Subject: Care and reception robot

We supply care homes, clinics and public reception desks. We want to add a wheeled care and reception robot: a screen for a face, on a head that turns and nods, two arms that only gesture, and a medicine compartment with a door in its belly. It greets visitors, leads them to a room and brings medicine to residents. We expect to sell 1,000 a year. The works cost should stay under 2,900 euro, with tools spread over three years.

It must pass, and turn on the spot, in the 600 mm between a bed and a locker with its arms down. It should be no taller than 1,350 mm and weigh under 40 kg. People read and touch it sitting down, so the screen's centre belongs 900 to 1,200 mm up, with six lines of text legible from 2 m. The face should turn 50° to each side.

It should do 0.7 m/s and run 8 hours on 24 V at an average of 45 W, then recharge within 8 hours. It climbs dry 1:12 ramps and stays put there if power fails. It must never drive down a stair. Anyone must be able to stop it by hand, and staff must then be able to push it away.

The compartment carries 2 kg, including a pressure monitor (92 x 72 x 48 mm), an oximeter (34 x 58 x 32) and a thermometer (30 x 78 x 22). People will lean on the open door (75 N), pull an arm's tip outward (40 N) and push the top of the head backward (50 N). Nothing may break, and it may not fall. The moving neck must not catch fingers. It works indoors at 5 to 35 °C and is wiped daily with mild cleaner.

Our dock has two sprung contacts, 110 mm apart, 222 mm above the floor and 40 mm proud of its face. It gives 3 A up to 29.4 V and has an infrared beacon.

We have a general machine shop and an assembly hall. Regional suppliers do castings, sheet metal, extrusions, plastics, rubber, composites, springs and electronics.

## Design

**What the bedside gap and the hands ask**

The 600 mm gap sets the footprint, and the 50 N push at the top of the head sets the stability. I reckon with 37 kg empty and 39 kg laden. The push makes 50 × 1.2 = 60 N·m. A 1:12 ramp pulls with 39 × 9.81 / 12 = 32 N.

**1. Turn about the middle.** Two driven wheels sit on the centre line, 320 mm apart, with a caster near each corner. The furthest point is a caster's bulge, 272 mm from the centre, so the robot turns in 544 mm and keeps 28 mm a side for steering. Driving the front pair instead would put the rear bulges 387 mm from the turning point, a 774 mm circle.

**2. Keep the driven wheels on the ground.** At the foot or crest of a 1:12 ramp the middle of the chassis stands about 6 mm too high or too low. Fixed wheels would hang clear at the foot. Each wheel therefore rides on a swing arm with 10 mm of rise and 7 mm of drop. The spring gives 4.4 N/mm × 20 mm = 88 N, or 47 N at the tyre. With the 2.8 kg motor and the arm, each wheel presses about 78 N.

The pivot lies 90 mm behind the axle and 59 mm up, so braking presses the wheel down. Climbing lightens it: at a friction of 0.4 the pull is 156 × 0.4 / (1 + 0.4 × 59/90) = 49 N. The ramp and rolling resistance need about 39 N. Springs of 2 mm wire would give just that, so these have 2.2 mm.

**3. Catch a backward push.** Rollers under the base plate stand 4 mm clear of the floor, 170 mm ahead of the axle and 220 mm behind it. Without ballast, at 34 kg, the rear one gives 34 × 9.81 × 0.22 = 73 N·m against 60. But its gap lets the robot lean about 4° first, which takes 2.5 N·m per 100 mm of the centre of gravity's height. I put that at 350 mm, so about 9 N·m go and little margin is left. A 2.6 kg steel bar therefore lies under the front caster beam, 360 mm ahead of the rear roller. It adds 2.6 × 9.81 × 0.36 = 9 N·m, which makes 73 + 9 - 9 = 73 against 60. At a ramp's foot the rear roller just touches, so it must be a roller and not a skid.

**4. Buy the drive complete.** The cost aim favours a 140 mm hub motor with encoder and brake over a motor, gearbox, bearings and wheel of our own. Two at 3 N·m give 86 N, more than the tyres can grip. At 110 rpm it does 0.8 m/s. The spring-applied brakes hold 2 × 2 / 0.07 = 57 N without current. A button at the back releases them while it is held, so staff can push the robot.

**5. Let a frame carry, and shells cover.** A steel base plate, four pillars, a 3 mm deck, four 20 mm aluminium posts and a 4 mm neck deck take the main loads. Load-bearing shells would save the posts, but the structure would come off with the rear shell at every service. Folded sheet and stock profile need no large tools, which serves the cost aim.

ABS grows about 548 × 90e-6 × 30 = 1.5 mm between the lowest and highest shell screws. The low tabs set the height, and the slots at the neck deck have 3 mm of play.

**6. A door that opens downward.** A side-hinged door would block the reach from one side, which may be the resident's. This one is 296 mm wide, turns 60° on two goosenecks and is worked by hand, as a motor would only add cost. A 75 N lean at the grip puts 75 × 204 / 28 = 550 N on the stop, so two stays take the hinge's load to the front posts. Magnets hold the door shut. An electric lock must also keep children and confused residents from the medicine.

**7. A face that stays put when touched.** Six lines at 2 m, with 13 mm capitals, need about 130 mm of screen height. A 10 inch panel has 125 mm; a 14 inch one has 174 mm.

- **Pan:** a 10 N touch at the screen's edge makes 1.6 N·m, and swinging the head needs about 0.2. A bare 0.45 N·m stepper would slip. A 5:1 gearhead and a 20:60 belt give 2 N·m rated, a limit set by the 6 mm belt. The shaft is hollow, 17 mm, for the head's cables. The push on the head loads its two 25 mm bearings with about 280 and 330 N, 67 mm apart.
- **Tilt:** a touch at the screen's top makes 1.6 N·m and the head's weight at most about 1. The gearmotor with a 20:60 spur pair gives 2.4 N·m rated and 5 peak, enough for short touches. A bar 50 mm behind the axis stops in both cheeks of the yoke; the push puts 50 × 225 / 50 = 225 N on it.
- **Fingers:** a curved shield lies close behind the head's slot, and rubber lips fill the slot's ends.

**8. Arms that yield.** An arm of about 0.3 kg needs at most 0.3 × 9.81 × 0.15 = 0.44 N·m, and the servo gives 1. Its clutch slips at 2.5 N·m, or 8 N at the tip. The 40 N outward pull goes through an aluminium spine into two bearings 18 mm apart, about 700 N each.

**9. See feet, tables and stairs.** A laser scanner looks through a slit 131 mm up. Two depth cameras in the chest look up and down. Four drop sensors see the floor about 330 mm beyond the casters. At a friction of 0.3 the tyres can take the brakes' full 57 N, so a stop takes 0.8² / (2 × 57/39) = 0.22 m. That leaves about 0.14 s to react.

**10. Power and stop.** The dock's 29.4 V fits a 25.2 V pack. At 20 Ah it holds 504 Wh, and 20 × 25.2 × 0.8 = 403 Wh when aged. The day needs 360, and an aged 15 Ah pack would hold only 302. The 28 cells, 21 mm thick and 70 mm long, stand in six staggered rows. These take 119 x 115 mm of the 126 x 130 mm bay and leave room for the protection board. The stop button drops the drive and brake relays and leaves the computers on. The cables to neck and head rise behind the two rear posts. The neck loom parts at plugs on the posts, and the rear shell's leads have loops so it can be drawn off first.

**Making 1,000 a year**

- Shells, door, box, skirt and collar: moulded ABS. Thermoforming would need cheaper tools, but every boss would be glued on and every opening routed. Walls are 3.2 or 2.5 mm with about 1.5° of draft, and the body parts front from rear.
- Chassis, decks, yoke and brackets: laser-cut sheet, bent where needed.
- Swing arms: milled. Sleeves, axles and pan parts: turned. Tilt gears: hobbed.
- Ballast bar: sawn from 50 x 30 mm flat steel, with two tapped holes.
- Neck lips: pressed EPDM. Windows: laser-cut acrylic.
- Bought: motors, servos, bearings, casters, battery, screen, computers, sensors and fan.

**Assembly and service**

1. Base plate with tray, rollers, ballast bar, swing arms and caster beams; then scanner, battery and pillars.
2. Deck with sensors, posts and skirt; then boards, wheel driver and navigation computer.
3. Neck deck with pan unit and shoulder drives, built on a bench.
4. Arms, medicine box, and front shell with its door.
5. Collar, yoke and tilt motor; then the head on its stub axles.
6. Rear shell, then the hatch with the fan.

The hatch comes off with four screws. The battery leaves downward after four more, so the robot has to be raised for that.

**Check against the brief**

- 600 mm gap: met, 544 mm turning and about 482 mm wide.
- Height: met, about 1,203 mm at the worst tilt. Screen centre: met, 1,037 to 1,055 mm. Text: met, eight lines. Face: met, ±60°.
- Mass: 37 kg estimated, with ballast bar and cables; to be weighed.
- Speed: met, 0.8 m/s.
- 8 hours: to be tested; on paper a new pack gives 11.2 h and an aged one 9 h.
- Recharge: to be tested with the robot switched off; an empty pack takes 20 / 3 = 6.7 h plus the taper.
- Ramp: climbing 49 N against 39, holding 49 against 32 at a friction of 0.4; to be tested. A wet ramp is not covered.
- Stairs: to be tested; the margin is thin on wet floors. Near the stairs marked on its map the navigation computer must hold it to 0.4 m/s, a limit still to be programmed, at which it stops in 0.4² / (2 × 57/39) = 0.05 m.
- Stop by hand: met from the front, by the latching button 630 mm up, which cuts the drives. Missed for anyone following the robot: the rear shell needs a second button. Push away: met while the battery has charge, as the brakes need current to open; missed with a flat one. For that they must get a hand release. A lever on each brake, and a pull to both that staff can reach past the skirt, have still to be worked out.
- Instruments: met, each has its own bay, at least 96, 41 and 36 mm wide and 85 mm deep. 2 kg payload: to be tested.
- Door 75 N and arm 40 N: to be tested. The arm's pull doesn't tip the robot, at 40 × 0.64 = 26 N·m against 37 × 9.81 × 0.17 = 62. Nor does the lean on the door's grip, at most 75 × 0.51 = 38 N·m about the front roller against 57 - 13 = 44 after the robot's own lean.
- Medicine kept from children and confused residents: missed, as only magnets hold the door. The lock's bolt and catch, its cable, who may open it and how it opens without power have still to be worked out.
- Head 50 N backward: 73 N·m against 60 on paper, with the ballast bar and after the lean; to be tested.
- Fingers: to be tested with a probe.
- 5 to 35 °C: to be tested; the shells have room to grow. Wiping: to be tested on paint and print.
- Dock: contacts met at 110 and 222 mm, and the skirt's tail takes up only 18 of the 40 mm; docking to be tested.
- Cost: not costed; parts, labour and a 3,000th of the tools must be priced against the 2,900 euro. Bought drives, folded sheet, stock profile and the hand-worked door serve it.

Sideways the robot falls at about 37 × 9.81 × 0.17 / 1.2 = 51 N at the very top, because the gap limits the footprint. Forward the ballast bar hardly helps, and the front roller's 4 mm gap lets the robot lean about 6° first, which takes 13 of 57 N·m. So it falls at about (57 - 13) / 1.2 = 37 N, and a ramp's foot lets that roller move out by only about 10 mm. It is no walking aid, and the rear shell must say so in dark pad print between hatch and loudspeaker. Whether 37 N is enough among your residents is a question to you.

Still open: the 50 mm casters need a run-up even for a 3 mm door strip. Please tell me how high your strips are; higher ones call for larger casters and bulges.

Open points that hold up its release:

- Not yet in the model that follows: door lock, hand release, rear stop button, pad print.
- To be programmed: the speed limit near stairs.
- To be tested: the backward push, ramps and stairs.

design.py (build123d, millimetres) builds the pieces and their assembly, and ends with product, the parts list, where each made piece names the folder of its shop programs. Its other words: bodies: what moves as one, the first standing still; joins: how the copies of a body hold; joints: a tree, each at 0 in the pose drawn; stops: copies that meet at the end of a range; couples: gears, screws, belts and cables; rolls: how it runs on the floor; springs: their two ends; cables: drawn only; order: each copy with the way it comes from, and how far; show: about six seconds of the product at work; along: threaded on before the wire is fixed; carries: the load of its use; yearly: how many are made in a year; spec: the ratings, loads, sizes and flows of such a product; drives: what moves each axis; tools: tool points with their payload. Part 1 of 5:

FILE: design.py
"""A wheeled care and reception robot: screen head on a pan and tilt neck, two blade arms, and a medicine box behind a belly door."""

import math
from bisect import bisect
from functools import cache
from itertools import accumulate

from build123d import *


# ---------------------------------------------------------------- mouldings
WALL, THIN_WALL = 3.2, 2.5
DRAFT = 1.5
CORNER, THIN_CORNER = WALL / 2, THIN_WALL / 2  # the radius of inside corners between walls
LAP, LAP_PLAY = 3, 0.3  # the tongue at each seam
LAP_ROOM = 1.2  # beyond the tip of the body's tongue, as each shell seats on its own tabs
RIB, RIB_DEPTH, RIB_DRAFT, RIB_FINGER = 1.2, 7, 0.6, 8
SEAM = 1.2  # round door and hatch
BLEND, RIM_BLEND = 2, 3  # on the edges of ridge, door and camera pod; on the rims of dish, oval, scoop and pod face
PILOTS = {2.9: 2.3, 3.5: 2.8, 4.2: 3.3}  # for thread-forming screws
CLEAR = {2.9: 3.2, 3: 3.4, 3.5: 3.9, 4: 4.5, 4.2: 4.5, 5: 5.5, 6: 6.6, 8: 8.4}
CLINCH_HOLE = {3: 4.2, 4: 5.4}
STUD_HOLE = 4
SEAT_PRESS, JOURNAL_PRESS = 0.01, 0.005  # how much a bearing's seat is under its outer ring, and its journal over the bore
CUT_PLAY = 0.4  # of a pilot or pivot in a laser-cut hole

# ---------------------------------------------------------------- body
TRUNK = [(55, 234, 210), (110, 239, 214), (170, 240, 215), (255, 239, 216), (340, 235, 213), (425, 227, 205), (485, 219, 197),
         (560, 205, 186), (640, 186, 170), (730, 163, 147), (820, 139, 122), (890, 120, 102)]  # height, half width, half depth
FULL_LOW, FULL_HIGH, FULL_FROM = 3.2, 2.2, 540  # how square the plan is at the foot and at the neck
HEM_Z = 78
RIM_Z, RIM_SLOPE = 842, 11  # the neckline dips toward the front
SLIT_Z, SLIT_H, SLIT_W = 131, 28, 440
BEACON_Z, BEACON_HOLES = 163, [(-37, 4), (-21, 7), (0, 11), (21, 7), (37, 4)]
SONAR_Z, SONAR_X, SONAR_FLOOR, SONAR_OVAL, SONAR_D = 327, 17, 210, (66, 34), 19
STOP_Z, STOP_FLOOR, STOP_DISH, STOP_HOLE = 630, 157, (40, 59), 22.3
TIE_TOP, TIE_NOSE, TIE_ROOT, TIE_R = (121, 816), (207, 723), (163, 668), 10  # forward, height
TIE_FLANK = [(15.5, 62), (19.5, 19), (42, -0.3)]  # half width, height over the chest
TIE_TOE = 50  # inside, faces of less area, where the flanks run out, take no fillet
CHEST_WINDOWS = {"upper": (TIE_TOP, 59, 62), "lower": (TIE_ROOT, 42, 46)}  # the face's far end, distance from the nose, length
CHEST_WINDOW_W, PANE = 15, 1
CHEST_BOSSES, CHEST_SEAT = [(35, 686), (35, 706)], 139
LOW_TAB_Y, LOW_TAB_Z, LOW_TABS = 190, 178, {"front": 115, "rear": 95}
HIGH_TAB_Y, HIGH_TAB_Z, HIGH_TABS = 124, 726, {"front": 47, "rear": 64}
WAIST_TAB_Y, WAIST_TAB_Z, WAIST_TAB_X = 158, 396, 165
SHELL_FLOAT = 3  # the low tabs set the shells' height; slots this much longer than wide let them shrink and grow
SEAM_RIBS = {"front": (220, 300, 460, 560, 660), "rear": (235, 315, 475, 575, 675)}
HATCH_Z, HATCH_SIZE, HATCH_R, HATCH_SEAT = 370, (210, 190), 24, 184
HATCH_SCREWS = [(x, HATCH_Z + z) for x in (-88, 88) for z in (-78, 78)]
SPRUE_Z, SPRUE_HOLE = 455, 8  # under the hatch
FAN_D, FAN_PITCH, FAN_SEAT = 60, 50, 194
PORT_Z, PORT_SIZE, PORT_FLOOR = 222, (150, 40), 207
DOCK_X, MAIN_X, JACK_X = 55, -30, 30
MAIN_CUT, MAIN_PANEL = (19.4, 12.9), 1.8  # what a 19 x 13 rocker switch asks of a panel 1.25 to 2 thick
RELEASE_Z, RELEASE_FLOOR, RELEASE_DISH, RELEASE_D = 684, 151, 28, 16  # the button that frees the wheels
DROP_WINDOW, DROP_WINDOW_AT = (32, 22), (188, 136)
BACK_SPEAKER_Z, BACK_SPEAKER_SEAT, SPEAKER_D, SPEAKER_PITCH = 620, 156, 40, 54

# ---------------------------------------------------------------- door and medicine box
DOOR_TOP, DOOR_BOTTOM, DOOR_HALF, DOOR_R, DOOR_PROUD = 591, 405, (148, 127), (15, 60), 2
SCOOP_HALF, SCOOP_BOTTOM, SCOOP_DEPTH = (56, 37), 553, 5
GRIP_Z, GRIP_SIZE, GRIP_R, GRIP_LEDGE = 576, (80, 13), 10, (9, 3, (42, 30))  # the ledge lies under the slot: height, depth, half widths
HINGE_Y, HINGE_Z, DOOR_OPEN = -182, 372, 60
GOOSE_X, GOOSE_R, GOOSE_W, GOOSE_LEG = 60, 52, 12, 50
DOOR_SEAT, DOOR_SCREWS = 188, [(x, z) for z in (428, 490) for x in (-46, 46)]
HINGE_SEAT, HINGE_SCREWS = 196, [(x, HINGE_Z + z) for z in (-21, 21) for x in (-18, 18)]  # these only set the hinge to the shell
HINGE_PLATE, HINGE_STAY_X, HINGE_BOLTS, HINGE_FEET = 3, 48, (39, 21), 30  # two stays take the door's load to the front posts
CATCHES, CATCH_Y, MAGNET = [(-122, 570), (122, 570)], 159, (10, 3)
MAGNET_SUNK = 1  # the bosses meet, and across the gap both pairs pull about 11 N
BOX_SHELF, BOX_TUB, BOX_TUB_Z = 148, (208, 156), 503
BOX_NOTCH_DRAFT = 3.5  # the mould's halves shut on each other along the notches in the rim
BOX_SCREW_Z, REED_AT = (470, 555), (-118, 520)  # the reed lies out of reach of the catch's fixed magnet

# ---------------------------------------------------------------- skirt and chassis
SKIRT_Z, SKIRT_LOW, SKIRT_HIGH, SKIRT_FULL = (25, 114), (213, 196), (210, 193), 3
BULGE_R, BULGE_H, BULGE_PITCH, BULGE_BLEND = 55, 70, (330, 282), 12
TAIL_Y, TAIL_H = 182, 56  # a fifth, lower bulge covers the rear anti-tip roller
CASTER_X, CASTER_Y = 169, 147  # as far out in the bulges as they can swivel
ROLLER_Y, ROLLER_D, ROLLER_H, ROLLER_PLATE, ROLLER_PITCH = (-170, 220), 20, 26, (36, 16, 2), 26  # anti-tip rollers, 4 clear of the floor for the foot of a ramp
CASTER_D, CASTER_H, CASTER_TRAIL, CASTER_STEM = 50, 66, 16, 15
SKIRT_TOWERS = [(-165, -82), (165, -82), (-110, 160), (110, 160)]
SKIRT_FLOAT = 1.2  # their slots point at the middle, so the skirt stays centred however it shrinks
LINER_Y, LINER_SCREWS = -102, [(-120, -125), (120, -125)]
WHEEL_D, WHEEL_W, TRACK, AXLE_D, AXLE_FLATS = 140, 45, 320, 15, 12
AXLE_Z = WHEEL_D / 2
PLATE, BASE_Z, BASE_END = 4, 30, 178
BASE_TOP = BASE_Z + PLATE
BASE_BREAK = 0.4  # on the edges that a hand meets
VENT, VENT_Y, VENT_PITCH, VENT_COUNT = (6, 50), 140, 16, 7
BRAKE_D, BRAKE_W = 56, 20
SWING_X, SWING_W, SWING_Y, SWING_Z, SWING_H = 116, 30, (-26, 101), 50, 18
SWING_R, CAP, CAP_BOLT_Y, CAP_GAP, SLOT_PLAY = 3, 8, 16, 0.5, 0.1
PIVOT_Y, PIVOT_D, PIVOT_L = 90, 8, 40  # each wheel runs ahead of its pivot, so braking presses it down
SWING_RISE, SWING_DROP = 6.5, 4.5  # each wheel rises 10 and drops 7
PIVOT_Z = SWING_Z + SWING_H / 2
PIVOT_BUSH, BUSH_FLANGE, SWING_PLAY = (10, 10), (15, 1), 0.4  # diameter and length of each
CLEVIS, CLEVIS_Y, CLEVIS_BOLTS = 3, (28, 102), (72, 94)
SPRING_Y, SPRING_D, SPRING_WIRE, SPRING_COILS, SPRING_FITTED, SPRING_FREE = 42, 21, 2.2, 8, 40, 60  # with its own weight each wheel presses 78 N
BEAM_WEB_Y, BEAM_FOOT, BEAM_BOLTS = -108, 86, [(x, -88) for x in (-72, 0, 72)]
BALLAST, BALLAST_X, BALLAST_Y = (220, 50, 30), 80, -140  # a steel bar under the front beam, against a backward push; its screws sit at that x
LIDAR_Y, LIDAR_Z, LIDAR_D, LIDAR_PITCH, LIDAR_BOLTS = -145, 103, 70, 40, [(x, y) for x in (-56, 56) for y in (-144, -130)]
BATTERY, BATTERY_SOCKET, BATTERY_PLAY, STRAP_BOLTS, TRAY_PITCH = (126, 130, 75), (-34, 44), 0.5, (78, 18), (152, 92)
DROP_AT, DROP_YAW, DROP_DIP = (172, 108), 15, 24  # each sees the floor 330 beyond its caster; laden, a stop from full speed takes 245, and 290 on a wet floor; it backs at half speed
DROP_TAB, DROP_REACH, DROP_PITCH, DROP_BODY = (40, 14), 5, 32, (24, 16, 12)  # each sensor sits low on its tab, to look out under the slit's upper edge
PILLARS, PILLAR_D = [(x, y) for x in (-86, 86) for y in (-68, 68)], 14
DECK_Z, DECK = 152, 3
DECK_TOP = DECK_Z + DECK
POST, POST_X, POST_Y = 20, 70, 50
POSTS = [(x, y) for y in (-POST_Y, POST_Y) for x in (-POST_X, POST_X)]
WAIST_Z, WAIST, WAIST_BOLT_Z = 380, 2.5, 364
NECK_DECK_Z, NECK_DECK, NECK_BEND, SHEET = 748, 4, 5, 2
NECK_DECK_TOP = NECK_DECK_Z + NECK_DECK

# ---------------------------------------------------------------- arms
SHOULDER_X, SHOULDER_Z, SHOULDER_LEAN, SHOULDER_HOLE = 146, 793, 16, 30
ARM_LENGTH, ARM_THICK, ARM_BOW, ARM_GAP = 324, 14, 5000, 1.8
ARM_R, ARM_TIP_W, ARM_TIP_R = 35, 52, 16
ARM_SCREWS, SPINE_SCREW = [(175, 0), (290, 0)], (60, 0)
SPINE, SPINE_Z, SPINE_R = 4, 2.7, (24, 11)
ARM_GATE, ARM_GATE_PAD = (-28, 0), 6  # the cover's sprue stands on a pad between spine and shell
ARM_RANGE = (-20, 60)
HUB_PCD, HUB_D, HUB_SPIGOT, HUB_TANG, SLEEVE_PCD = 18, 26, 23.6, (8, 6, 8), 33
SHOULDER_BEARING, SLEEVE_OUT, SLEEVE_L, SHOULDER_WALL = (12, 21, 5), -9, 23, -29  # the sleeve ends 1 short of the servo, so their screws clamp the wall

# ---------------------------------------------------------------- neck
COLLAR_H, COLLAR_FULL, COLLAR_WELL, COLLAR_FLOOR = 35, 2.1, 84, 858
COLLAR_PLAY, COLLAR_BAND = 0.7, (-4.5, 2.5)  # an upright band inside the neckline, which slides along it as the shells shrink and grow
GRILLE_Y, GRILLE_D, GRILLE_HOLE, GRILLE_PITCH, COLLAR_SPEAKER_Z = -90, 34, 1.6, 3, 825
NECK_D, NECK_TOP, NECK_FOOT = 50, 922, (80, 867)
PAN_RANGE, PAN_BORE, PAN_BEARING = 60, 17, (25, 37, 7)
PAN_END, PAN_NUT_Z, PAN_LOW, PAN_FLANGE, PAN_HIGH = 716, 727, 749, 758, 823
STAY_R, STAY_ANGLES = 33, (-171.5, -8.5, 90)  # the front two stop the pan 5 degrees past its range
PAN_PIN, PAN_PIN_Z = (8, 28), 846
YOKE_BUSH, COLLAR_BUSH = (7, 4.3, 2), (8, 6.3, 3)  # steel sleeves that take the screws' clamping off the mouldings
YOKE_PCD, ENCODER_PCD, PAN_SPIGOT = 35, 45, 22
BELT_PITCH, PAN_TEETH, STEPPER_Y, STEPPER_SLIDE, BELT_Z = 3, (20, 60), 72.5, 5, 739  # a GT3 belt 270 long
NEMA_PITCH, NEMA_PILOT = 31, 22  # NEMA 17
STEPPER_GEAR, STEPPER_L, STEPPER_SHAFT = 32, 48, 8
YOKE_X, YOKE = 40, 3
TILT_Y, TILT_Z, TILT_RANGE = -20, 967, (-20, 15)
MODULE, TILT_TEETH, GEAR_X, GEAR_W = 1, (20, 60), 48, 8
MOTOR_RISE, MOTOR_PCD, MOTOR_PILOT, STUB_PCD, TILT_SENSOR_PITCH = 45, 28, 22, 23, 26
STUB_PLAY, TILT_MAGNET = 0.01, (5, 2)  # the stubs slide into their bearings by hand
SHIELD_R, SHIELD_W, SHIELD_SWEEP, SHIELD_PITCH = 70, 68, (-38, 78), (44, 42)  # angles from straight below the tilt axis
TILT_STOP_R, TILT_STOP_DIP, STOP_BAR_D, TILT_OVERRUN = 50, 5, 8, 0.5  # the bar ties both brackets behind the axis, and stops in both cheeks of the yoke

# ---------------------------------------------------------------- head, measured from the tilt axis
HEAD_LEAN = 9
HEAD_Z, HEAD_HALF, HEAD_FULL = 77, (206, 153), (3, 3.9)
BEZEL_DEPTH, BEZEL_FULL = 62, 4.8
BACK_DEPTH, BACK_FULL = 92, 2.5
SCREEN_Z, WINDOW, VIEW = 75, (323, 187), (314, 180)
SCREEN, SCREEN_R, SCREEN_RIM = (332, 197, 7), 8, 0.5  # a 14 inch touch display in its own sheet-metal frame
SCREEN_Y, SCREEN_PLAY, SCREEN_RIBS = 39, 0.3, (117, 55)  # eight ribs in the bezel locate it
GASKET, GASKET_FREE, GASKET_INSET = 1, 1.5, 0.8  # the foam begins that far under the bezel's lip
SCREEN_PAD, SCREEN_PAD_R, SCREEN_PAD_X = (12, 170, 3), 2, 100  # two foam strips press it from behind, so that it floats clear of the head frame
FRAME_Y, FRAME, LIGHT_SHEET = 37, 2, 1.5
WINDOW_FLOOR, WINDOW_DRAFT, WINDOW_WALL = SCREEN_Y + SCREEN[2] + GASKET + WALL, 10, 4
SLOT_W, SLOT_DRAFT, SLOT_SWEEP = 62, 3, (-33, 87)  # the neck's slot, in angles from straight below: its hard ends stay 25 from the neck at every tilt
LIP, LIP_FLANGE, LIP_PLAY, LIP_ENDS = 2, (6, 1.5), 0.2, (-5, 54)  # a rubber lip fills each end, and folds away from a finger
POD = [(66, 61, 187, 225), (57, 69, 178, 229), (0, 72, 175, 234), (-30, 69, 178, 229), (-48, 60, 184, 205)]  # forward, half width, bottom, top
CAMERA_Z, CAMERA_WINDOW, LENS_X, LENS_D = 204, (55, 25), 18.5, 11
EAR_D, EAR_X = 75, (189, 215)
EAR_SCREW = 13
FRAME_BOSSES = [(x, SCREEN_Z + z) for x in (-100, 100) for z in (-110, 110)]
HEAD_SCREWS, HEAD_SEAT = [(x, SCREEN_Z + z) for x in (-134, 134) for z in (-110, 110)], 32
TILT_STUDS = [(75, z) for z in (-35, 35, 110, 185)]
CAMERA_HOLES = [(-35, CAMERA_Z), (35, CAMERA_Z)]
MIC_X, MIC_Y, MIC_SHELF, MIC_HOLES = (-42, -14, 14, 42), 18, 217, (-28, 28)
BOOT_D, BOOT_H = 8, (7, 6)  # the inner and the outer pair: the pod's arched roof squeezes each by a tenth or more
HEAD_PC, HEAD_PC_Z, HEAD_PC_PITCH, HEAD_PC_STAND = (146, 102), 128, (136, 92), 25  # it stands behind the ribs

# ---------------------------------------------------------------- boards and units on the deck, all
BOARD, BOARD_R, BOARD_STAND, CAMERA_STAND, MIC_STAND = 1.6, 3, 10, 8, 6
POWER_AT, POWER_SIZE, POWER_SCREWS = (0, 126), (210, 76), [(x, y) for x in (-100, -40, 100) for y in (-33, 33)]
CONTROL_AT, CONTROL_SIZE, CONTROL_PITCH = (160, 0), (76, 160), (66, 150)
MIC_SIZE = (108, 20)
NAV_AT, NAV, NAV_PITCH = (0, -118), (124, 96, 38), (140, 70)
DRIVER_AT, DRIVER, DRIVER_PITCH = (-158, 0), (72, 150, 31), (44, 162)
BEACON_PITCH, BEACON_Y = 70, -177
DECK_WAYS = [(-78, 0), (78, 0), BATTERY_SOCKET, (0, -50)]  # cable holes
RISERS, CLIP_Z = [(-POST_X, 79), (POST_X, 79)], (300, 400, 500, 600)  # where the cables rise behind the rear posts, and the heights of their clips
WAY_D = 26
NECK_PLUG, NECK_PLUG_Z = (18, 18, 40), 560  # the neck's loom parts here
POWER_SOCKETS = {"battery": (24, -27), "thermistor": (40, -32), "wheels": (-24, -27), "control": (82, -30), "computer": (52, -31), "brake 1": (-72, -31), "brake 2": (-88, -31),
                 "head": (64, 30), "fan": (84, 31), "signals": (18, 31), "stop": (0, 31), "rear shell": (-80, 30)}
CONTROL_SOCKETS = {"supply": (-31, 54), "stepper": (-31, 31), "tilt motor": (-31, 9), "tilt sensor": (-31, -9), "pan sensor": (-31, -26), "host": (-31, -42), "wheels": (-31, -56),
                   "servo 1": (31, 62), "servo 2": (31, 49), "door": (31, 37), "sonar 1": (31, 24), "sonar 2": (31, 9), "beacon 1": (31, -5),
                   "drop 1": (31, -18), "drop 2": (31, -31), "drop 3": (31, -44), "drop 4": (31, -57), "signals": (-18, -74), "beacon 2": (0, -74), "sonar 3": (16, -74)}
MIC_SOCKET = (0, 4)


# ================================================================ features
ADD, CUT = Mode.ADD, Mode.SUBTRACT
XY, XZ, YZ = Plane.XY, Plane.XZ, Plane.YZ
ORIGIN = [(0, 0)]


def sin(degrees):
    return math.sin(math.radians(degrees))


def cos(degrees):
    return math.cos(math.radians(degrees))


def tan(degrees):
    return math.tan(math.radians(degrees))


def polar(r, angles, centre=(0, 0)):
    return [(centre[0] + r * cos(a), centre[1] + r * sin(a)) for a in angles]


def grid(pitch, centre=(0, 0)):
    return [(centre[0] + i * pitch[0] / 2, centre[1] + j * pitch[1] / 2) for i in (-1, 1) for j in (-1, 1)]


def pair(x, y):
    return [(-x, y), (x, y)]


def rods(d, start, end, at=ORIGIN, plane=XY, draft=0.0):
    """Round bodies square to a plane, d across at start, which grow by their draft toward end."""
    length, way = abs(end - start), plane.z_dir * math.copysign(1, end - start)
    feet = [Plane(plane.from_local_coords((x, y, start)), x_dir=plane.x_dir, z_dir=way) for x, y in at]
    return [Solid.make_cone(d / 2, d / 2 + length * tan(draft), length, f) if draft else Solid.make_cylinder(d / 2, length, f) for f in feet]


def rod(*sizes, **how):
    add(rods(*sizes, **how))


def bore(*sizes, **how):
    add(rods(*sizes, **how), mode=CUT)


def block(x, y, z, mode=ADD):
    add(Solid.make_box(x[1] - x[0], y[1] - y[0], z[1] - z[0], Plane((x[0], y[0], z[0]))), mode=mode)


def outline(corners):
    """A flat face through corners (x, y) or (x, y, radius)."""
    with BuildSketch() as sketch:
        Polygon(*[c[:2] for c in corners], align=None)
        for corner in corners:
            if len(corner) > 2 and corner[2] > 0:
                fillet(sketch.vertices().sort_by_distance((*corner[:2], 0))[0], corner[2])
    face = sketch.sketch.face()
    return face if face.normal_at().Z > 0 else -face


def mirrored(half):
    """An outline from its right half."""
    return outline(half + [(-c[0], *c[1:]) for c in half[::-1]])


def panel(w, h, r, centre=(0, 0)):
    with BuildSketch() as sketch, Locations(centre):
        SlotOverall(max(w, h), min(w, h), rotation=90 * (h > w)) if 2 * r >= min(w, h) else RectangleRounded(w, h, r)
    return sketch.sketch.face()


def tapered(shape, stations, plane=XZ):
    """A ruled body through shape(grown) at each station (height over the plane, grown)."""
    return Solid.make_loft([(plane.offset(h) * shape(grown)).outer_wire() for h, grown in stations], ruled=True)


def pocket(shape, floor, inset=0.0, draft=DRAFT, depth=60, plane=XZ):
    """A drafted recess from its floor outward; with an inset, the body that its wall takes up."""
    return tapered(lambda g: shape(g + inset), [(floor - inset, -inset * tan(draft)), (floor + depth, depth * tan(draft))], plane)


def pilots(screw, mouth, floor, at, plane=XZ):
    bore(PILOTS[screw], mouth, floor, at, plane, draft=-0.6)


def bosses(screw, top, foot, at, within, depth, plane=XZ):
    """Drafted bosses from their top down into the wall, each with the pilot hole of a thread-forming screw."""
    add([b & within for b in rods(2 * screw + 0.4, top, foot, at, plane, draft=0.7)])
    pilots(screw, top, top + math.copysign(depth, foot - top), at, plane)


def baffle(seat, foot, at, within, plane=XZ):
    """A drafted tube from a speaker's rim into the wall round its grille."""
    outer, inner = (rods(SPEAKER_D + more, seat, foot, [at], plane, draft)[0] for more, draft in ((1.5, 0.7), (-2.5, -0.7)))
    add((outer - inner) & within)


def blend(first, second, radius):
    """Rounds the edges where two sets of faces meet."""
    fillet([e for f in first for e in f.edges() if any(e.is_same(other) for g in second for other in g.edges())], radius)


def round_floor(body, radius, way=(0, 1, 0)):
    """A recess or a tub with the edges of its floor, which lies furthest that way, rounded."""
    return body.fillet(radius, body.faces().filter_by(GeomType.PLANE).sort_by(Axis((0, 0, 0), way))[-1].edges())


def mouths(part):
    """The edges where recesses open in a form's skin."""
    return part.faces().sort_by(SortBy.AREA)[-1].inner_wires().edges()


def turned(profile):
    """A body turned about Z from its half section (radius, height)."""
    with BuildSketch(XZ) as half:
        Polygon(*profile, align=None)
    revolve(half.sketch, Axis.Z)


def sheet(face, t, plane=XY):
    add(Solid.extrude(plane * face, plane.z_dir * t))


def flange(a, b, angle, t, plane=XY, radius=None):
    """Bends a sheet along its edge a to b, which has the metal on its right; up if the angle is positive, on an inside radius of t unless one is given.
    Gives the flange's plane: x along the bend from its middle, y away from it."""
    p, q, r = plane.from_local_coords((*a, 0)), plane.from_local_coords((*b, 0)), radius or t
    along, up = (q - p).normalized(), plane.z_dir
    axis = Axis((p + q) / 2 + up * (t + r if angle > 0 else -r), along * math.copysign(1, angle))
    add(Solid.revolve(Face(Wire.make_polygon([p, q, q + up * t, p + up * t])), abs(angle), axis))
    turn = Axis((0, 0, 0), axis.direction)
    return Plane(axis.position + ((p + q) / 2 - axis.position).rotate(turn, abs(angle)), x_dir=along, z_dir=up.rotate(turn, abs(angle)))


def tab(w, h, r=3):
    return outline([(-w / 2, 0), (w / 2, 0), (w / 2, h, r), (-w / 2, h, r)])


def on(plane, points):
    """Points of the piece as they lie on one of its flanges."""
    return [tuple(plane.to_local_coords(Vector(*p)))[:2] for p in points]


def holes(d, at, plane=XY, t=PLATE):
    bore(d, -0.5, t + 0.5, at, plane)


def slots(w, h, at, plane=XY, t=PLATE):
    add([Solid.extrude(plane.offset(-0.5) * panel(w, h, w + h, p), plane.z_dir * (t + 1)) for p in at], mode=CUT)


# ================================================================ flowing surfaces
def arch(half, high, full, plane, draft=0.0):
    """Half a superellipse over the plane's x; full is 2 for an ellipse and more for a squarer curve. Its feet lean in by the draft."""
    lean, turns, count = tan(draft) * abs(high), [k * 180 / 400 for k in range(401)], 16
    rise = [sin(t) ** (2 / full) if 0 < t < 180 else 0 for t in turns]
    fine = [Vector((half - lean * r) * math.copysign(abs(cos(t)) ** (2 / full), cos(t)), high * r) for t, r in zip(turns, rise)]
    run = [0, *accumulate((b - a).length for a, b in zip(fine, fine[1:]))]
    spots = [(bisect(run, s := run[-1] * k / count) - 1, s) for k in range(1, count)]
    points = [fine[0], *(fine[i] + (fine[i + 1] - fine[i]) * ((s - run[i]) / (run[i + 1] - run[i])) for i, s in spots), fine[-1]]
    ways = [Vector(-lean, way * high).normalized() * (run[-1] / count) for way in (1, -1)]
    return plane * Edge.make_spline(points, ways, parameters=list(range(count + 1)), scale=False)


def oval(half, high, full, plane):
    above, below = full if isinstance(full, tuple) else (full, full)
    return Wire([arch(half, high, above, plane), arch(half, -high, below, plane)])


def dome(full, across, deep, last, count=18):
    """Even steps (share of the width, share of the depth) along a dome's profile from its rim to near its crown; the rim has draft."""
    end = math.degrees(math.acos(last ** (full / 2)))
    fine = [(cos(t) ** (2 / full), sin(t) ** (2 / full)) for t in (end * (k / 2000) ** 3 for k in range(2001))]
    fine = [(f * (1 - tan(DRAFT) * g * deep / across), g) for f, g in fine]
    run = [0, *accumulate(math.hypot((b[0] - a[0]) * across, (b[1] - a[1]) * deep) for a, b in zip(fine, fine[1:]))]
    return [fine[min(bisect(run, run[-1] * k / count) - 1, 2000)] for k in range(count + 1)]


@cache
def trunk_line():
    line = Edge.make_spline([Vector(*row) for row in TRUNK])
    return [tuple(line.position_at(k / 400)) for k in range(401)]


def trunk_at(z, inset=0.0):
    """Half width, half depth and fullness of the body at a height, that far under its skin."""
    line = trunk_line()
    k = min(max(bisect(line, (z,)), 1), len(line) - 1)
    (z0, *low), (z1, *high) = line[k - 1], line[k]
    sizes = [u + (v - u) * (z - z0) / (z1 - z0) - inset * math.hypot(1, (v - u) / (z1 - z0)) for u, v in zip(low, high)]
    return *sizes, FULL_LOW + (FULL_HIGH - FULL_LOW) * (max(z - FULL_FROM, 0) / (TRUNK[-1][0] - FULL_FROM)) ** 2


def heights(count=24):
    return [TRUNK[0][0] + (TRUNK[-1][0] - TRUNK[0][0]) * k / count for k in range(count + 1)]


@cache
def trunk(inset=0.0, past=0.0):
    """The front half of the body, that far under its skin; it reaches past the seam."""
    sections = []
    for z in heights():
        half, deep, full = trunk_at(z, inset)
        curve = arch(half, -deep - past, full, Plane((0, past, z)), DRAFT)
        sections.append(Wire([curve, Edge.make_line(curve @ 1, curve @ 0)]))
    return Solid.make_loft(sections)


def trunk_seam(inset, start, end):
    """The body's outline at the seam, drawn out from start to end (forward)."""
    right, left = (Edge.make_spline([Vector(s * trunk_at(z, inset)[0], -start, z) for z in heights()]) for s in (1, -1))
    rim = Wire([right, Edge.make_line(right @ 1, left @ 1), left, Edge.make_line(left @ 0, right @ 0)])
    return Solid.extrude(Face(rim), (0, start - end, 0))


# ================================================================ body shells
SHOULDERS = [Rot(0, 0, turn) * Pos(SHOULDER_X, 0, SHOULDER_Z) * Rot(0, 90 - SHOULDER_LEAN, 0) for turn in (0, 180)]  # z outward, x down the arm


def above_neckline(side):
    """All that lies over the neckline of the front (1) or the rear (-1) shell."""
    return Pos(0, 0, RIM_Z) * Rot(side * RIM_SLOPE, 0, 0) * Solid.make_box(700, 700, 200, Plane((-350, -350, 0)))


def below_hem():
    return Pos(0, 0, HEM_Z) * Rot(-1, 0, 0) * Solid.make_box(700, 700, 200, Plane((-350, -350, -200)))


def shoulder_holes():
    return [rods(SHOULDER_HOLE, -12, 6, plane=Plane(place))[0] for place in SHOULDERS]


def door_outline(grown):
    (top, bottom), (small, large) = DOOR_HALF, DOOR_R
    high, low = (DOOR_TOP + grown, max(small + grown, 2)), (DOOR_BOTTOM - grown, large + grown)
    return outline([(-bottom - grown, *low), (bottom + grown, *low), (top + grown, *high), (-top - grown, *high)])


def chest_plane(name):
    """The face of the chest ridge round one of its windows: z outward, y along the face."""
    end, distance, _ = CHEST_WINDOWS[name]
    nose, way = Vector(0, -TIE_NOSE[0], TIE_NOSE[1]), Vector(0, TIE_NOSE[0] - end[0], end[1] - TIE_NOSE[1]).normalized()
    return Plane(nose + way * distance, x_dir=(1, 0, 0), z_dir=Vector(1, 0, 0).cross(way) * math.copysign(1, way.Z))


def tie(inset):
    """The chest ridge: hollow flanks that run out into the chest, cut to a face that looks up and one that looks down."""
    with BuildPart() as part:
        for z in range(TIE_ROOT[1] - 20, TIE_TOP[1] + 30, 38):
            half, deep, full = trunk_at(z)
            chest = lambda x: deep * (1 - (x / half) ** full) ** (1 / full)
            crest, knee, toe = [(x - inset * lean, -chest(x) - h + inset * (1.1 - lean)) for (x, h), lean in zip(TIE_FLANK, (1, 0.95, 0.1))]
            with BuildSketch(XY.offset(z)):
                with BuildLine():
                    flank = Line(crest, knee)
                    TangentArc(knee, toe, tangent=flank % 1)
                    Line(toe, (toe[0], toe[1] + 25))
                    mirror(about=YZ)
                    Line((-crest[0], crest[1]), crest)
                    Line((-toe[0], toe[1] + 25), (toe[0], toe[1] + 25))
                make_face()
        loft()
        nose = Vector(-TIE_NOSE[0], TIE_NOSE[1])
        up, down = ((Vector(-end[0], end[1]) - nose).normalized() for end in (TIE_TOP, TIE_ROOT))
        nose += (up + down) * (inset / up.cross(down).length)
        wedge = outline([(nose.X, nose.Y, TIE_R - inset), tuple(nose + down * 130)[:2], tuple(nose + up * 190)[:2]])
        add(Solid.extrude(YZ.offset(-80) * wedge, (160, 0, 0)), mode=Mode.INTERSECT)
    return part.part.solid()


@cache
def front_form(inset, past=0.0):
    """The front of the body with its ridge, dish and oval, that far under its skin."""
    with BuildPart() as part:
        add(trunk(inset, past))
        add(tie(inset))
        depth = trunk_at(STOP_Z)[1] - STOP_FLOOR
        slope = math.degrees(math.atan((STOP_DISH[1] - STOP_DISH[0]) / 2 / depth))
        dish, = rods(STOP_DISH[0] + 1.1 * inset, STOP_FLOOR - inset, STOP_FLOOR + depth + 12, [(0, STOP_Z)], XZ, draft=slope)
        w, h = (v - 3 for v in SONAR_OVAL)
        recess = pocket(lambda g: panel(w + 2 * g, h + 2 * g, h, (0, SONAR_Z)), SONAR_FLOOR, inset, draft=25, depth=10)
        add([round_floor(body, RIM_BLEND if inset else CORNER) for body in (dish, recess)], mode=CUT)
        if inset in (0, WALL):
            ridge = part.faces().filter_by(lambda f: f.bounding_box().min.Z > STOP_Z and f.area > TIE_TOE * bool(inset))
            blend(ridge.filter_by(GeomType.BSPLINE), ridge.filter_by(GeomType.PLANE) + ridge.filter_by(GeomType.CYLINDER), CORNER if inset else BLEND)
            blend(part.faces().sort_by(SortBy.AREA)[-1:], part.faces().filter_by(lambda f: HEM_Z < f.bounding_box().min.Z < STOP_Z), CORNER if inset else RIM_BLEND)
    return part.part.solid()


def rib(z, inner, outer, start, end):
    """A level rib on each flank, from start to end (forward); it thickens forward by its draft."""
    def section(side):
        return lambda g: outline([(side * x, z + up * (RIB / 2 + g)) for x, up in ((inner - g, -1), (outer + g, -1), (outer + g, 1), (inner - g, 1))])
    return [tapered(section(side), [(h, h * tan(RIB_DRAFT)) for h in (start, end)]) for side in (1, -1)]


def seam_ribs(name, start, within):
    """Ribs that stiffen a shell's flanks at the seam and run out into the wall."""
    for z in SEAM_RIBS[name]:
        half, deep, _ = trunk_at(z, WALL)
        add([r & within for r in rib(z, half - RIB_DEPTH, half + WALL, start, 0.6 * deep)])


def beacon_holes():
    for x, d in BEACON_HOLES:
        bore(d, 205, 220, [(x, BEACON_Z)], XZ)


WAIST_SCREWS = pair(WAIST_TAB_X, WAIST_TAB_Z)


def make_front_shell(drilled=True):
    with BuildPart() as part:
        add(front_form(0))
        add(trunk_seam((WALL + LAP_PLAY) / 2, 1, -LAP))
        add(front_form(WALL, LAP + 1), mode=CUT)
        inside = front_form(WALL / 2)
        bosses(4.2, LOW_TAB_Y, 220, pair(LOW_TABS["front"], LOW_TAB_Z), inside, depth=14)
        bosses(4.2, WAIST_TAB_Y, 195, WAIST_SCREWS, inside, depth=15)
        bosses(4.2, HIGH_TAB_Y, 160, pair(HIGH_TABS["front"], HIGH_TAB_Z), inside, depth=18)
        seam_ribs("front", 1, inside)
        bosses(3.5, HINGE_SEAT, 220, HINGE_SCREWS[:2], inside, depth=13)
        bosses(3.5, HINGE_SEAT, 220, HINGE_SCREWS[2:], inside, depth=9.5)
        bosses(2.9, CHEST_SEAT, 175, CHEST_BOSSES, inside, depth=11)
        add([above_neckline(1), below_hem(), *shoulder_holes()], mode=CUT)
        add(tapered(door_outline, [(150, SEAM - 0.4), (215, SEAM + 0.4)]), mode=CUT)
        add(tapered(lambda g: panel(SLIT_W + 2 * g, SLIT_H + 2 * g, 4, (0, SLIT_Z)), [(100, -1), (220, 0.3)]), mode=CUT)
        beacon_holes()
        if drilled:
            bore(SONAR_D, SONAR_FLOOR - 5, SONAR_FLOOR + 1, pair(SONAR_X, SONAR_Z), XZ)
        bore(STOP_HOLE, STOP_FLOOR - 5, STOP_FLOOR + 1, [(0, STOP_Z)], XZ)
        for name, (_, _, length) in CHEST_WINDOWS.items():
            face = chest_plane(name)
            rebate = face.offset(-PANE) * panel(CHEST_WINDOW_W + 0.4, length + 0.4, 1)
            sight = face.offset(-WALL - 1) * panel(CHEST_WINDOW_W - 5, length - 16, 1)
            add([Solid.extrude(rebate, (0, -4, 0)), Solid.extrude(Pos(0, 0, face.z_dir.Z * (WALL + 1) / 2) * sight, (0, -9, 0))], mode=CUT)
            add(Solid.extrude(rebate, face.z_dir * 2), mode=CUT)
    return part.part


def hatch_outline(grown):
    return panel(HATCH_SIZE[0] + 2 * grown, HATCH_SIZE[1] + 2 * grown, HATCH_R + grown, (0, HATCH_Z))


def wells(seat, at, inset, d=9.5, depth=40, plane=XZ, way=1):
    """Screw wells whose floor, one thin wall thick, stands on the seat."""
    wall = inset * THIN_WALL / WALL
    return rods(d + 2 * wall, seat + way * (THIN_WALL - wall), seat + way * depth, at, plane, draft=1)


def grille(d, centre, pitch):
    """Sound holes in rings."""
    return [centre, *(p for k in range(1, int(d / 2 / pitch) + 1) for p in polar(k * pitch, range(0, 360, 360 // (6 * k)), centre))]


REAR_RIB_START = LAP + LAP_ROOM + 0.8
LOW_REAR, HIGH_REAR = pair(LOW_TABS["rear"], LOW_TAB_Z), pair(HIGH_TABS["rear"], HIGH_TAB_Z)
REAR_SEATS = [(LOW_TAB_Y, LOW_REAR, (SHELL_FLOAT, 0)), (WAIST_TAB_Y, WAIST_SCREWS, (SHELL_FLOAT, 0.6)), (HIGH_TAB_Y, HIGH_REAR, (0.3, SHELL_FLOAT))]  # with each slot's play


@cache
def rear_form(inset, past=0.0):
    """The back of the body with its hatch bay, port panel, button dish and screw wells; it is drawn facing forward."""
    with BuildPart() as part:
        add(trunk(inset, past))
        bay = pocket(lambda g: hatch_outline(g + 0.4), HATCH_SEAT, inset, draft=1)
        port = pocket(lambda g: panel(PORT_SIZE[0] + 2 * g, PORT_SIZE[1] + 2 * g, 8 + g, (0, PORT_Z)), PORT_FLOOR, inset, draft=15, depth=15)
        dish, = rods(RELEASE_DISH + 1.5 * inset, RELEASE_FLOOR - inset, RELEASE_FLOOR + 20, [(0, RELEASE_Z)], XZ, draft=15)
        add([round_floor(bay, CORNER + inset), round_floor(port, CORNER + inset), round_floor(dish, CORNER + inset / 2)], mode=CUT)
        if inset == WALL:
            fillet(mouths(part), CORNER)
        add([well for seat, at, _ in REAR_SEATS for well in wells(seat, at, inset, d=8.5 + SHELL_FLOAT)], mode=CUT)
    return part.part.solid()


def make_rear_shell(drilled=True):
    with BuildPart() as part:
        add(rear_form(0))
        add(trunk_seam((WALL - LAP_PLAY) / 2, LAP + LAP_ROOM, -1), mode=CUT)
        add(rear_form(WALL, 1), mode=CUT)
        inside = rear_form(WALL / 2)
        seam_ribs("rear", REAR_RIB_START, inside)
        for z in SEAM_RIBS["rear"]:  # each rib ends in a finger, and the front shell's tongue lies between it and the lip
            half = trunk_at(z, WALL)[0]
            add(rib(z, half - RIB_DEPTH, half - 2 * LAP_PLAY, -RIB_FINGER, REAR_RIB_START))
        bosses(3.5, BACK_SPEAKER_SEAT, 185, pair(SPEAKER_PITCH / 2, BACK_SPEAKER_Z), inside, depth=15)
        baffle(BACK_SPEAKER_SEAT, 185, (0, BACK_SPEAKER_Z), inside)
        rod(7.4, HATCH_SEAT - 10, HATCH_SEAT - 1, HATCH_SCREWS, XZ, draft=1)
        pilots(3.5, HATCH_SEAT - 10, HATCH_SEAT + 1, HATCH_SCREWS)
        add([above_neckline(-1), below_hem(), *shoulder_holes()], mode=CUT)
        w, h = HATCH_SIZE[0] / 2 - 8, HATCH_SIZE[1] / 2 - 8
        way = [(x * u, HATCH_Z + min(z * v, h - 11), 8) for x, z, order in ((1, -1, 1), (1, 1, -1), (-1, 1, 1), (-1, -1, -1)) for u, v in ((w - 34, h), (w, h - 34))[::order]]
        add(Solid.extrude(XZ.offset(HATCH_SEAT + 1) * outline(way), (0, WALL + 2, 0)), mode=CUT)
        for seat, at, play in REAR_SEATS:
            slots(*(CLEAR[4] + v for v in play), at, XZ.offset(seat))
        for d, at in ((6.2, pair(DOCK_X, PORT_Z)), (8.2, [(JACK_X, PORT_Z)]), (SONAR_D, [(0, PORT_Z)])):
            bore(d, PORT_FLOOR - 4, PORT_FLOOR + 1, at, XZ)
        w, h = MAIN_CUT
        add(Solid.extrude(XZ.offset(PORT_FLOOR - MAIN_PANEL) * panel(w + 8, h + 6, 2, (MAIN_X, PORT_Z)), (0, WALL, 0)), mode=CUT)
        block((MAIN_X - w / 2, MAIN_X + w / 2), (-PORT_FLOOR - 1, -PORT_FLOOR + 4), (PORT_Z - h / 2, PORT_Z + h / 2), CUT)
        bore(RELEASE_D + 0.2, RELEASE_FLOOR - 4, RELEASE_FLOOR + 1, [(0, RELEASE_Z)], XZ)
        beacon_holes()
        for at in pair(*DROP_WINDOW_AT):
            add(tapered(lambda g: panel(*(v + 2 * g for v in DROP_WINDOW), 6, at), [(140, -0.5), (200, 0.2)]), mode=CUT)
        for k in range(-2, 3):
            length = 2 * math.sqrt((GRILLE_D / 2) ** 2 - (6 * k) ** 2)
            add(Solid.extrude(XZ.offset(185) * panel(length, 3, 2, (0, BACK_SPEAKER_Z + 6 * k)), (0, 25, 0)), mode=CUT)
        if drilled:
            bore(SPRUE_HOLE, HATCH_SEAT - 4, HATCH_SEAT + 1, [(0, SPRUE_Z)], XZ)
    return part.part


@cache
def hatch_form(inset):
    with BuildPart() as part:
        add(trunk(inset, inset / 2))
        add(wells(HATCH_SEAT, HATCH_SCREWS, inset, d=8), mode=CUT)
    return part.part.solid()


def make_hatch():
    with BuildPart() as part:
        add(hatch_form(0))
        add(tapered(hatch_outline, [(170, 0.2), (222, -0.6)]), mode=Mode.INTERSECT)
        add(hatch_form(WALL), mode=CUT)
        for z, depth in ((HATCH_Z - FAN_PITCH / 2, 16), (HATCH_Z + FAN_PITCH / 2, 12)):
            bosses(4.2, FAN_SEAT, 220, pair(FAN_PITCH / 2, z), hatch_form(WALL / 2), depth)
        bore(CLEAR[3.5], HATCH_SEAT - 1, HATCH_SEAT + 4, HATCH_SCREWS, XZ)
        for k in range(-3, 4):
            length = 2 * math.sqrt((FAN_D / 2 - 2) ** 2 - (7 * k) ** 2) - 4 * (abs(k) == 3)
            add(Solid.extrude(XZ.offset(220) * panel(length, 3.5, 2, (0, HATCH_Z + 7 * k)), (0, 22, 0)), mode=CUT)
    return part.part


def scoop_outline(grown):
    (top, bottom), low = SCOOP_HALF, SCOOP_BOTTOM - grown
    top += (top - bottom) * 12 / (DOOR_TOP - SCOOP_BOTTOM)
    return outline([(-bottom - grown, low, 12 + grown), (bottom + grown, low, 12 + grown), (top + 1.3 * grown, DOOR_TOP + 12), (-top - 1.3 * grown, DOOR_TOP + 12)])


def grip_outline(grown):
    height, _, (top, bottom) = GRIP_LEDGE
    high, low = (GRIP_Z + GRIP_SIZE[1] / 2 + grown, 4 + grown), (GRIP_Z - GRIP_SIZE[1] / 2 - height - grown, 7 + grown)
    return outline([(-bottom - 0.6 * grown, *low), (bottom + 0.6 * grown, *low), (top + 1.6 * grown, *high), (-top - 1.6 * grown, *high)])


@cache
def door_form(inset):
    """The door's skin with its finger scoop and the ledge in it, that far under it."""
    face = Plane(Pos(0, -trunk_at(GRIP_Z, -DOOR_PROUD)[1], GRIP_Z) * Rot(90 - 11, 0, 0) * Pos(0, -GRIP_Z, 0))
    with BuildPart() as part:
        add(trunk(inset - DOOR_PROUD, inset / 2))
        add(tapered(scoop_outline, [(-SCOOP_DEPTH - inset, -4 + 0.4 * inset), (3, 2.5 + 1.3 * inset)], face), mode=CUT)
        if inset in (0, WALL):
            fillet(mouths(part), CORNER if inset else RIM_BLEND)
        ledge = tapered(grip_outline, [(-SCOOP_DEPTH - GRIP_LEDGE[1] - inset, 0.5 + 0.6 * inset), (-SCOOP_DEPTH + 0.5 - inset, 2.2 + 0.6 * inset)], face)
        add(round_floor(ledge, RIM_BLEND if inset else CORNER), mode=CUT)
        if inset == WALL:
            fillet([edge for floor in part.faces().filter_by(GeomType.PLANE) for edge in floor.inner_wires().edges()], THIN_CORNER)
    return part.part.solid()


DOOR_MAGNETS = [*CATCHES, REED_AT]


def make_door():
    with BuildPart() as part:
        add(door_form(0))
        add(tapered(door_outline, [(150, 0.3), (215, -0.5)]), mode=Mode.INTERSECT)
        *skin, rim = part.faces().group_by(lambda f: f.bounding_box().max.Y, tol_digits=1)
        blend([face for faces in skin for face in faces], rim, BLEND)
        add(door_form(WALL), mode=CUT)
        inside = door_form(WALL / 2)
        bosses(3.5, DOOR_SEAT, 215, DOOR_SCREWS[:2], inside, depth=15.5)
        bosses(3.5, DOOR_SEAT, 215, DOOR_SCREWS[2:], inside, depth=8.3)
        add([b & inside for b in rods(MAGNET[0] + 3.6, CATCH_Y, 195, DOOR_MAGNETS, XZ, draft=0.6)])
        bore(MAGNET[0] + 0.2, CATCH_Y - 1, CATCH_Y + MAGNET_SUNK + MAGNET[1], DOOR_MAGNETS, XZ)
        add([core & door_form(WALL) for core in rods(MAGNET[0] - 1, CATCH_Y, 195, DOOR_MAGNETS, XZ, draft=-0.6)], mode=CUT)
        w, low, high = GRIP_SIZE[0] / 2, GRIP_Z - GRIP_SIZE[1] / 2, GRIP_Z + GRIP_SIZE[1] / 2
        add(Solid.extrude(XZ.offset(200) * outline([(-w, low, 1), (w, low, 1), (w, high, GRIP_R), (-w, high, GRIP_R)]), (0, 40, 0)), mode=CUT)
    return part.part


BOX_BACK = POST_Y + POST / 2
BOX_SCREWS = [(x, z) for z in BOX_SCREW_Z for x in (-POST_X, POST_X)]


def box_tub(inset):
    shape = lambda g: panel(BOX_TUB[0] + 2 * g, BOX_TUB[1] + 2 * g, 14 + g, (0, BOX_TUB_Z))
    lean = (BOX_SHELF - BOX_BACK - inset) * tan(DRAFT)
    return round_floor(tapered(shape, [(BOX_BACK + inset, -lean - inset), (BOX_SHELF + 3, 3 * tan(DRAFT) - inset)]), THIN_CORNER + THIN_WALL - inset)


def box_form(inset):
    """The tub with its shelf and rim, that far inside its outer face."""
    with BuildPart() as part:
        add(tapered(door_outline, [(BOX_SHELF + inset, -5.2 - inset), (215 + inset, -4 - inset)]))
        add(box_tub(inset))
        shelf = lambda: part.faces().filter_by(XZ).sort_by(Axis.Y)[1]
        fillet(shelf().inner_wires().edges(), RIM_BLEND if inset else THIN_CORNER)
        fillet(shelf().outer_wire().edges(), THIN_CORNER if inset else RIM_BLEND)
    return part.part.solid()


def box_notches():
    """Room in the box's rim for the door's scoop and both goosenecks."""
    flared = lambda back, front: [(back, 0), (front, (front - back) * tan(BOX_NOTCH_DRAFT))]
    scoop = tapered(lambda g: panel(2 * SCOOP_HALF[0] + 16 + 2 * g, 30 + 2 * g, 2, (0, DOOR_TOP - 3)), flared(168, 200))
    return [scoop, *(tapered(lambda g: panel(6 + 2 * g, 30 + 2 * g, 1, at), flared(BOX_SHELF - 1, 215)) for at in pair(GOOSE_X - SHEET / 2, DOOR_BOTTOM + 2))]


def make_medicine_box():
    with BuildPart() as part:
        add(box_form(0))
        add(trunk(WALL - DOOR_PROUD + 1.5), mode=Mode.INTERSECT)
        add(box_form(THIN_WALL), mode=CUT)
        add(box_notches(), mode=CUT)
        rod(MAGNET[0] + 3.6, CATCH_Y, BOX_SHELF + 1, CATCHES, XZ, draft=1)
        bore(MAGNET[0] + 0.2, CATCH_Y + 1, CATCH_Y - MAGNET_SUNK - MAGNET[1], CATCHES, XZ)
        bore(MAGNET[0] - 2, CATCH_Y, BOX_SHELF + THIN_WALL, CATCHES, XZ)
        bore(6, BOX_SHELF - 1, BOX_SHELF + 4, [REED_AT], XZ)
        bore(CLEAR[5], BOX_BACK - 1, BOX_BACK + 4, BOX_SCREWS, XZ)
        floor = BOX_TUB_Z - BOX_TUB[1] / 2
        for x in (8, 52):
            rib = lambda g: outline([(x - 0.75 - g, floor + 2), (x + 0.75 + g, floor + 2), (x + 0.6 + g, floor + 12 + 3 * g), (x - 0.6 - g, floor + 12 + 3 * g)])
            add(tapered(rib, [(BOX_BACK + 1, 0.4), (BOX_BACK + 40, 0)]) & box_tub(THIN_WALL / 2))
    return part.part


# ================================================================ skirt, collar and neck cover
CASTERS = [(x, y) for y in (-CASTER_Y, CASTER_Y) for x in (-CASTER_X, CASTER_X)]
BULGES = [*((at, BULGE_H) for at in grid(BULGE_PITCH)), ((0, TAIL_Y), TAIL_H)]

@cache
def skirt_form(inset):
    """The dark skirt with a blended bulge over each caster and the rear roller, that far under its skin."""
    (low, high), past = SKIRT_Z, inset
    with BuildPart() as part:
        add(Solid.make_loft([oval(a - inset, b - inset, SKIRT_FULL, XY.offset(z)) for (a, b), z in ((SKIRT_LOW, low - past), (SKIRT_HIGH, high - inset))], ruled=True))
        fillet(part.edges().group_by(Axis.Z)[-1], 6 - inset)
        for (x, y), height in BULGES:
            with BuildSketch(Plane((x, y, low - 4), x_dir=(-x, -y, 0), z_dir=(-y, x, 0))) as half:
                Ellipse(BULGE_R - inset, height - inset)
                with Locations((0, 4 - past)):
                    Rectangle(BULGE_R + 1, height, align=Align.MIN, mode=Mode.INTERSECT)
            revolve(half.sketch, Axis((x, y, 0), (0, 0, 1)))
        fillet(part.faces().filter_by(GeomType.REVOLUTION).edges().filter_by(lambda e: e.bounding_box().size.Z > 1), BULGE_BLEND + inset)
        rod(15 - 1.6 * inset, DECK_Z - inset, high - 8, SKIRT_TOWERS, draft=2)
    return part.part.solid()


def make_skirt():
    with BuildPart() as part:
        add(skirt_form(0))
        add(skirt_form(WALL), mode=CUT)
        top = SKIRT_Z[1]
        rod(7.4, top - 10, top - 1, LINER_SCREWS, draft=1)
        pilots(3.5, top - 10, top + 1, LINER_SCREWS, XY)
        way = [(132, -90, 8), (132, -68, 8), (188, -68, 8), (188, 68, 8), (132, 68, 8), (132, 144, 8)]
        add(Solid.extrude(Pos(0, 0, top + 1) * outline(way + [(-x, y, r) for x, y, r in way[::-1]]), (0, 0, -WALL - 2)), mode=CUT)
        bore(LIDAR_D + 4, top - WALL - 1, top + 1, [(0, LIDAR_Y)])
        with BuildSketch(XY.offset(DECK_Z)):
            for x, y in SKIRT_TOWERS:
                with Locations((x, y)):
                    SlotOverall(CLEAR[3] + SKIRT_FLOAT, CLEAR[3], rotation=math.degrees(math.atan2(y, x)))
        extrude(amount=-WALL - 1, mode=CUT)
    return part.part


def neckline(count=32):
    """Points round the inside of the body's top edge, the collar's play away from it; each shell's inside begins past the seam."""
    points = []
    for k in range(count):
        turn, y = 90 + 360 * k / count, 0
        past = LAP + 1 if sin(turn) < -0.1 else -1
        for _ in range(6):
            half, deep, full = trunk_at(RIM_Z + y * tan(RIM_SLOPE), WALL + COLLAR_PLAY)
            reach = (abs(cos(turn) / half) ** full + abs(sin(turn) / (deep + abs(past))) ** full) ** (-1 / full)
            y = reach * sin(turn) + past
        points.append((reach * cos(turn) * (1 - tan(DRAFT) * abs(y - past) / half), y))
    return points


STAYS = polar(STAY_R, STAY_ANGLES)


@cache
def collar_form(inset):
    """The dark dome that sits in the neckline, with the well that the neck turns in."""
    rim, across, (low, high) = neckline(), trunk_at(RIM_Z)[1], (h - inset / 2 for h in COLLAR_BAND)
    steps = [(f * (1 - inset / across), high + g * (COLLAR_H - inset / 2)) for f, g in dome(COLLAR_FULL, across, COLLAR_H, 0.2)]
    band = [(steps[0][0] + (high - low) * tan(DRAFT) / across, low), steps[0]]
    section = lambda f, h: Wire([Edge.make_spline([Vector(f * x, f * y, RIM_Z + f * y * tan(RIM_SLOPE) + h) for x, y in rim], periodic=True)])
    with BuildPart() as part:
        add(Solid.make_loft([section(*step) for step in steps]))
        add(Solid.make_loft([section(*step) for step in band], ruled=True))
        well, = rods(COLLAR_WELL + 2 * inset, COLLAR_FLOOR + WALL - inset, COLLAR_FLOOR + 50, draft=2)
        add(round_floor(well, CORNER + inset, (0, 0, -1)), mode=CUT)
    return part.part.solid()


def make_collar():
    with BuildPart() as part:
        add(collar_form(0))
        add(collar_form(WALL), mode=CUT)
        bosses(3.5, COLLAR_SPEAKER_Z, 865, pair(SPEAKER_PITCH / 2, GRILLE_Y), collar_form(WALL / 2), depth=19.5, plane=XY)
        baffle(COLLAR_SPEAKER_Z, 865, (0, GRILLE_Y), collar_form(WALL / 2), XY)
        well = part.faces().filter_by(GeomType.CONE).sort_by_distance((COLLAR_WELL / 2 + WALL, 0, COLLAR_FLOOR + 3 * WALL))[0]
        fillet(well.edges().filter_by(GeomType.BSPLINE), CORNER)
        bore(NECK_D - 2, COLLAR_FLOOR - 1, COLLAR_FLOOR + 5)
        bore(COLLAR_BUSH[0] + 0.4, COLLAR_FLOOR - 1, COLLAR_FLOOR + 5, STAYS)
        bore(12, COLLAR_FLOOR + COLLAR_BUSH[2] - 0.1, COLLAR_FLOOR + 5, STAYS)  # the heads seat on the sleeves
        bore(GRILLE_HOLE, 830, 870, grille(GRILLE_D, (0, GRILLE_Y), GRILLE_PITCH))
    return part.part


YOKE_BOLTS = polar(YOKE_PCD / 2, range(45, 360, 90))


def neck_form(inset):
    (foot, z), r = NECK_FOOT, NECK_D / 2
    with BuildPart() as part:
        half = [(0, z - inset), (foot / 2 - inset, z - inset), (foot / 2 - 0.2 - inset, z + 4 - inset / 2, 3 - inset),
                (r + 1 - inset, z + 17 - inset / 2, 10 + inset), (r - inset, NECK_TOP - inset, 2.5 - inset), (0, NECK_TOP - inset)]
        revolve(XZ * outline(half), Axis.Z)
    return part.part.solid()


def make_neck_cover():
    with BuildPart() as part:
        add(neck_form(0))
        add(neck_form(SHEET), mode=CUT)
        bore(PAN_SPIGOT + 0.3, NECK_TOP - 3, NECK_TOP + 1)
        bore(YOKE_BUSH[0] + 0.3, NECK_TOP - 3, NECK_TOP + 1, YOKE_BOLTS)
    return part.part


SHIELD_SCREWS, SHIELD_PILOT = grid(SHIELD_PITCH), 7.5


def shield_sector(inner, outer, half):
    """A part of a ring about the tilt axis, as far round as the shield goes."""
    angles = [a - 90 for a in (SHIELD_SWEEP[0], sum(SHIELD_SWEEP) / 2, SHIELD_SWEEP[1])]
    near, far = (polar(r, angles, (TILT_Y, TILT_Z)) for r in (inner, outer))
    with BuildPart() as part:
        with BuildSketch(YZ):
            with BuildLine():
                ThreePointArc(*near)
                Line(near[-1], far[-1])
                ThreePointArc(*far[::-1])
                Line(far[0], near[0])
            make_face()
        extrude(amount=half, both=True)
    return part.part.solid()


def shield_cores():
    """What hollows the two tall bosses from below."""
    return rods(3.4, NECK_TOP - SHIELD_PILOT, TILT_Z - SHIELD_R - 5, SHIELD_SCREWS[::2], draft=1)


def make_neck_shield():  # lies close behind the head's slot at every tilt, and keeps fingers out of slot and gears
    with BuildPart() as part:
        add(shield_sector(SHIELD_R - SHEET, SHIELD_R, SHIELD_W))
        add(tapered(lambda g: panel(SHIELD_W + 2 * g, 200, 1), [(TILT_Z - SHIELD_R - 1, 0), (TILT_Z, SHIELD_R * tan(1))], XY), mode=Mode.INTERSECT)
        inside = shield_sector(SHIELD_R / 2, SHIELD_R - SHEET / 2, SHIELD_W)
        bosses(2.9, NECK_TOP, TILT_Z - SHIELD_R, SHIELD_SCREWS, inside, SHIELD_PILOT, XY)
        add(shield_cores(), mode=CUT)
        bore(NECK_D + 3, TILT_Z - SHIELD_R - 1, NECK_TOP, draft=-1)
    return part.part


# ================================================================ head shells, drawn about the tilt axis
def head_section(inset, share, forward):
    return oval((HEAD_HALF[0] - inset) * share, (HEAD_HALF[1] - inset) * share, HEAD_FULL, Plane((0, -forward, HEAD_Z), x_dir=(1, 0, 0), z_dir=(0, -1, 0)))


def pillow(inset, depth, full, past):
    """Half of the head, from the seam (and past it) to its crown."""
    side = math.copysign(1, depth)
    steps = dome(full, sum(HEAD_HALF) / 2, abs(depth), 0.5 if side > 0 else 0.08, 22)
    return Solid.make_loft([head_section(inset, f, side * (g * (abs(depth) - inset + past) - past)) for f, g in steps])


def pod_section(row, inset, forward=None):
    at, half, low, high = row
    half, low, high = half - inset, low + inset, high - inset
    with BuildSketch() as sketch:
        with BuildLine():
            Polyline((-half, high - 2.5), (-half, low), (half, low), (half, high - 2.5))
            ThreePointArc((half, high - 2.5), (0, high), (-half, high - 2.5))
        make_face()
        fillet(sketch.vertices().group_by(Axis.Y)[0], min(half - 44, (high - low) / 2))
        fillet(sketch.vertices().group_by(Axis.Y)[-1], 5 - inset)
    return (XZ.offset(at if forward is None else forward) * sketch.sketch.face()).outer_wire()


def head_seam(inset, start, end):
    """The head's outline at the seam, and the pod's, drawn out from start to end (forward)."""
    return Solid.extrude(Face(head_section(inset, 1, start)), (0, start - end, 0)), Solid.extrude(Face(pod_section(POD[2], inset, start)), (0, start - end, 0))


def window_outline(grown):
    return panel(WINDOW[0] + 2 * grown, WINDOW[1] + 2 * grown, 2 + grown, (0, SCREEN_Z))


def blend_pod(part):
    """Runs the camera pod out into the head."""
    blend(part.faces().filter_by(GeomType.BSPLINE).sort_by(SortBy.AREA)[-2:], part.faces().filter_by(lambda f: f.bounding_box().min.Z > POD[2][2] - 1), BLEND)


def in_window(face):
    box = face.bounding_box()
    return box.max.Y < -SCREEN_Y and box.max.Z < POD[2][2]
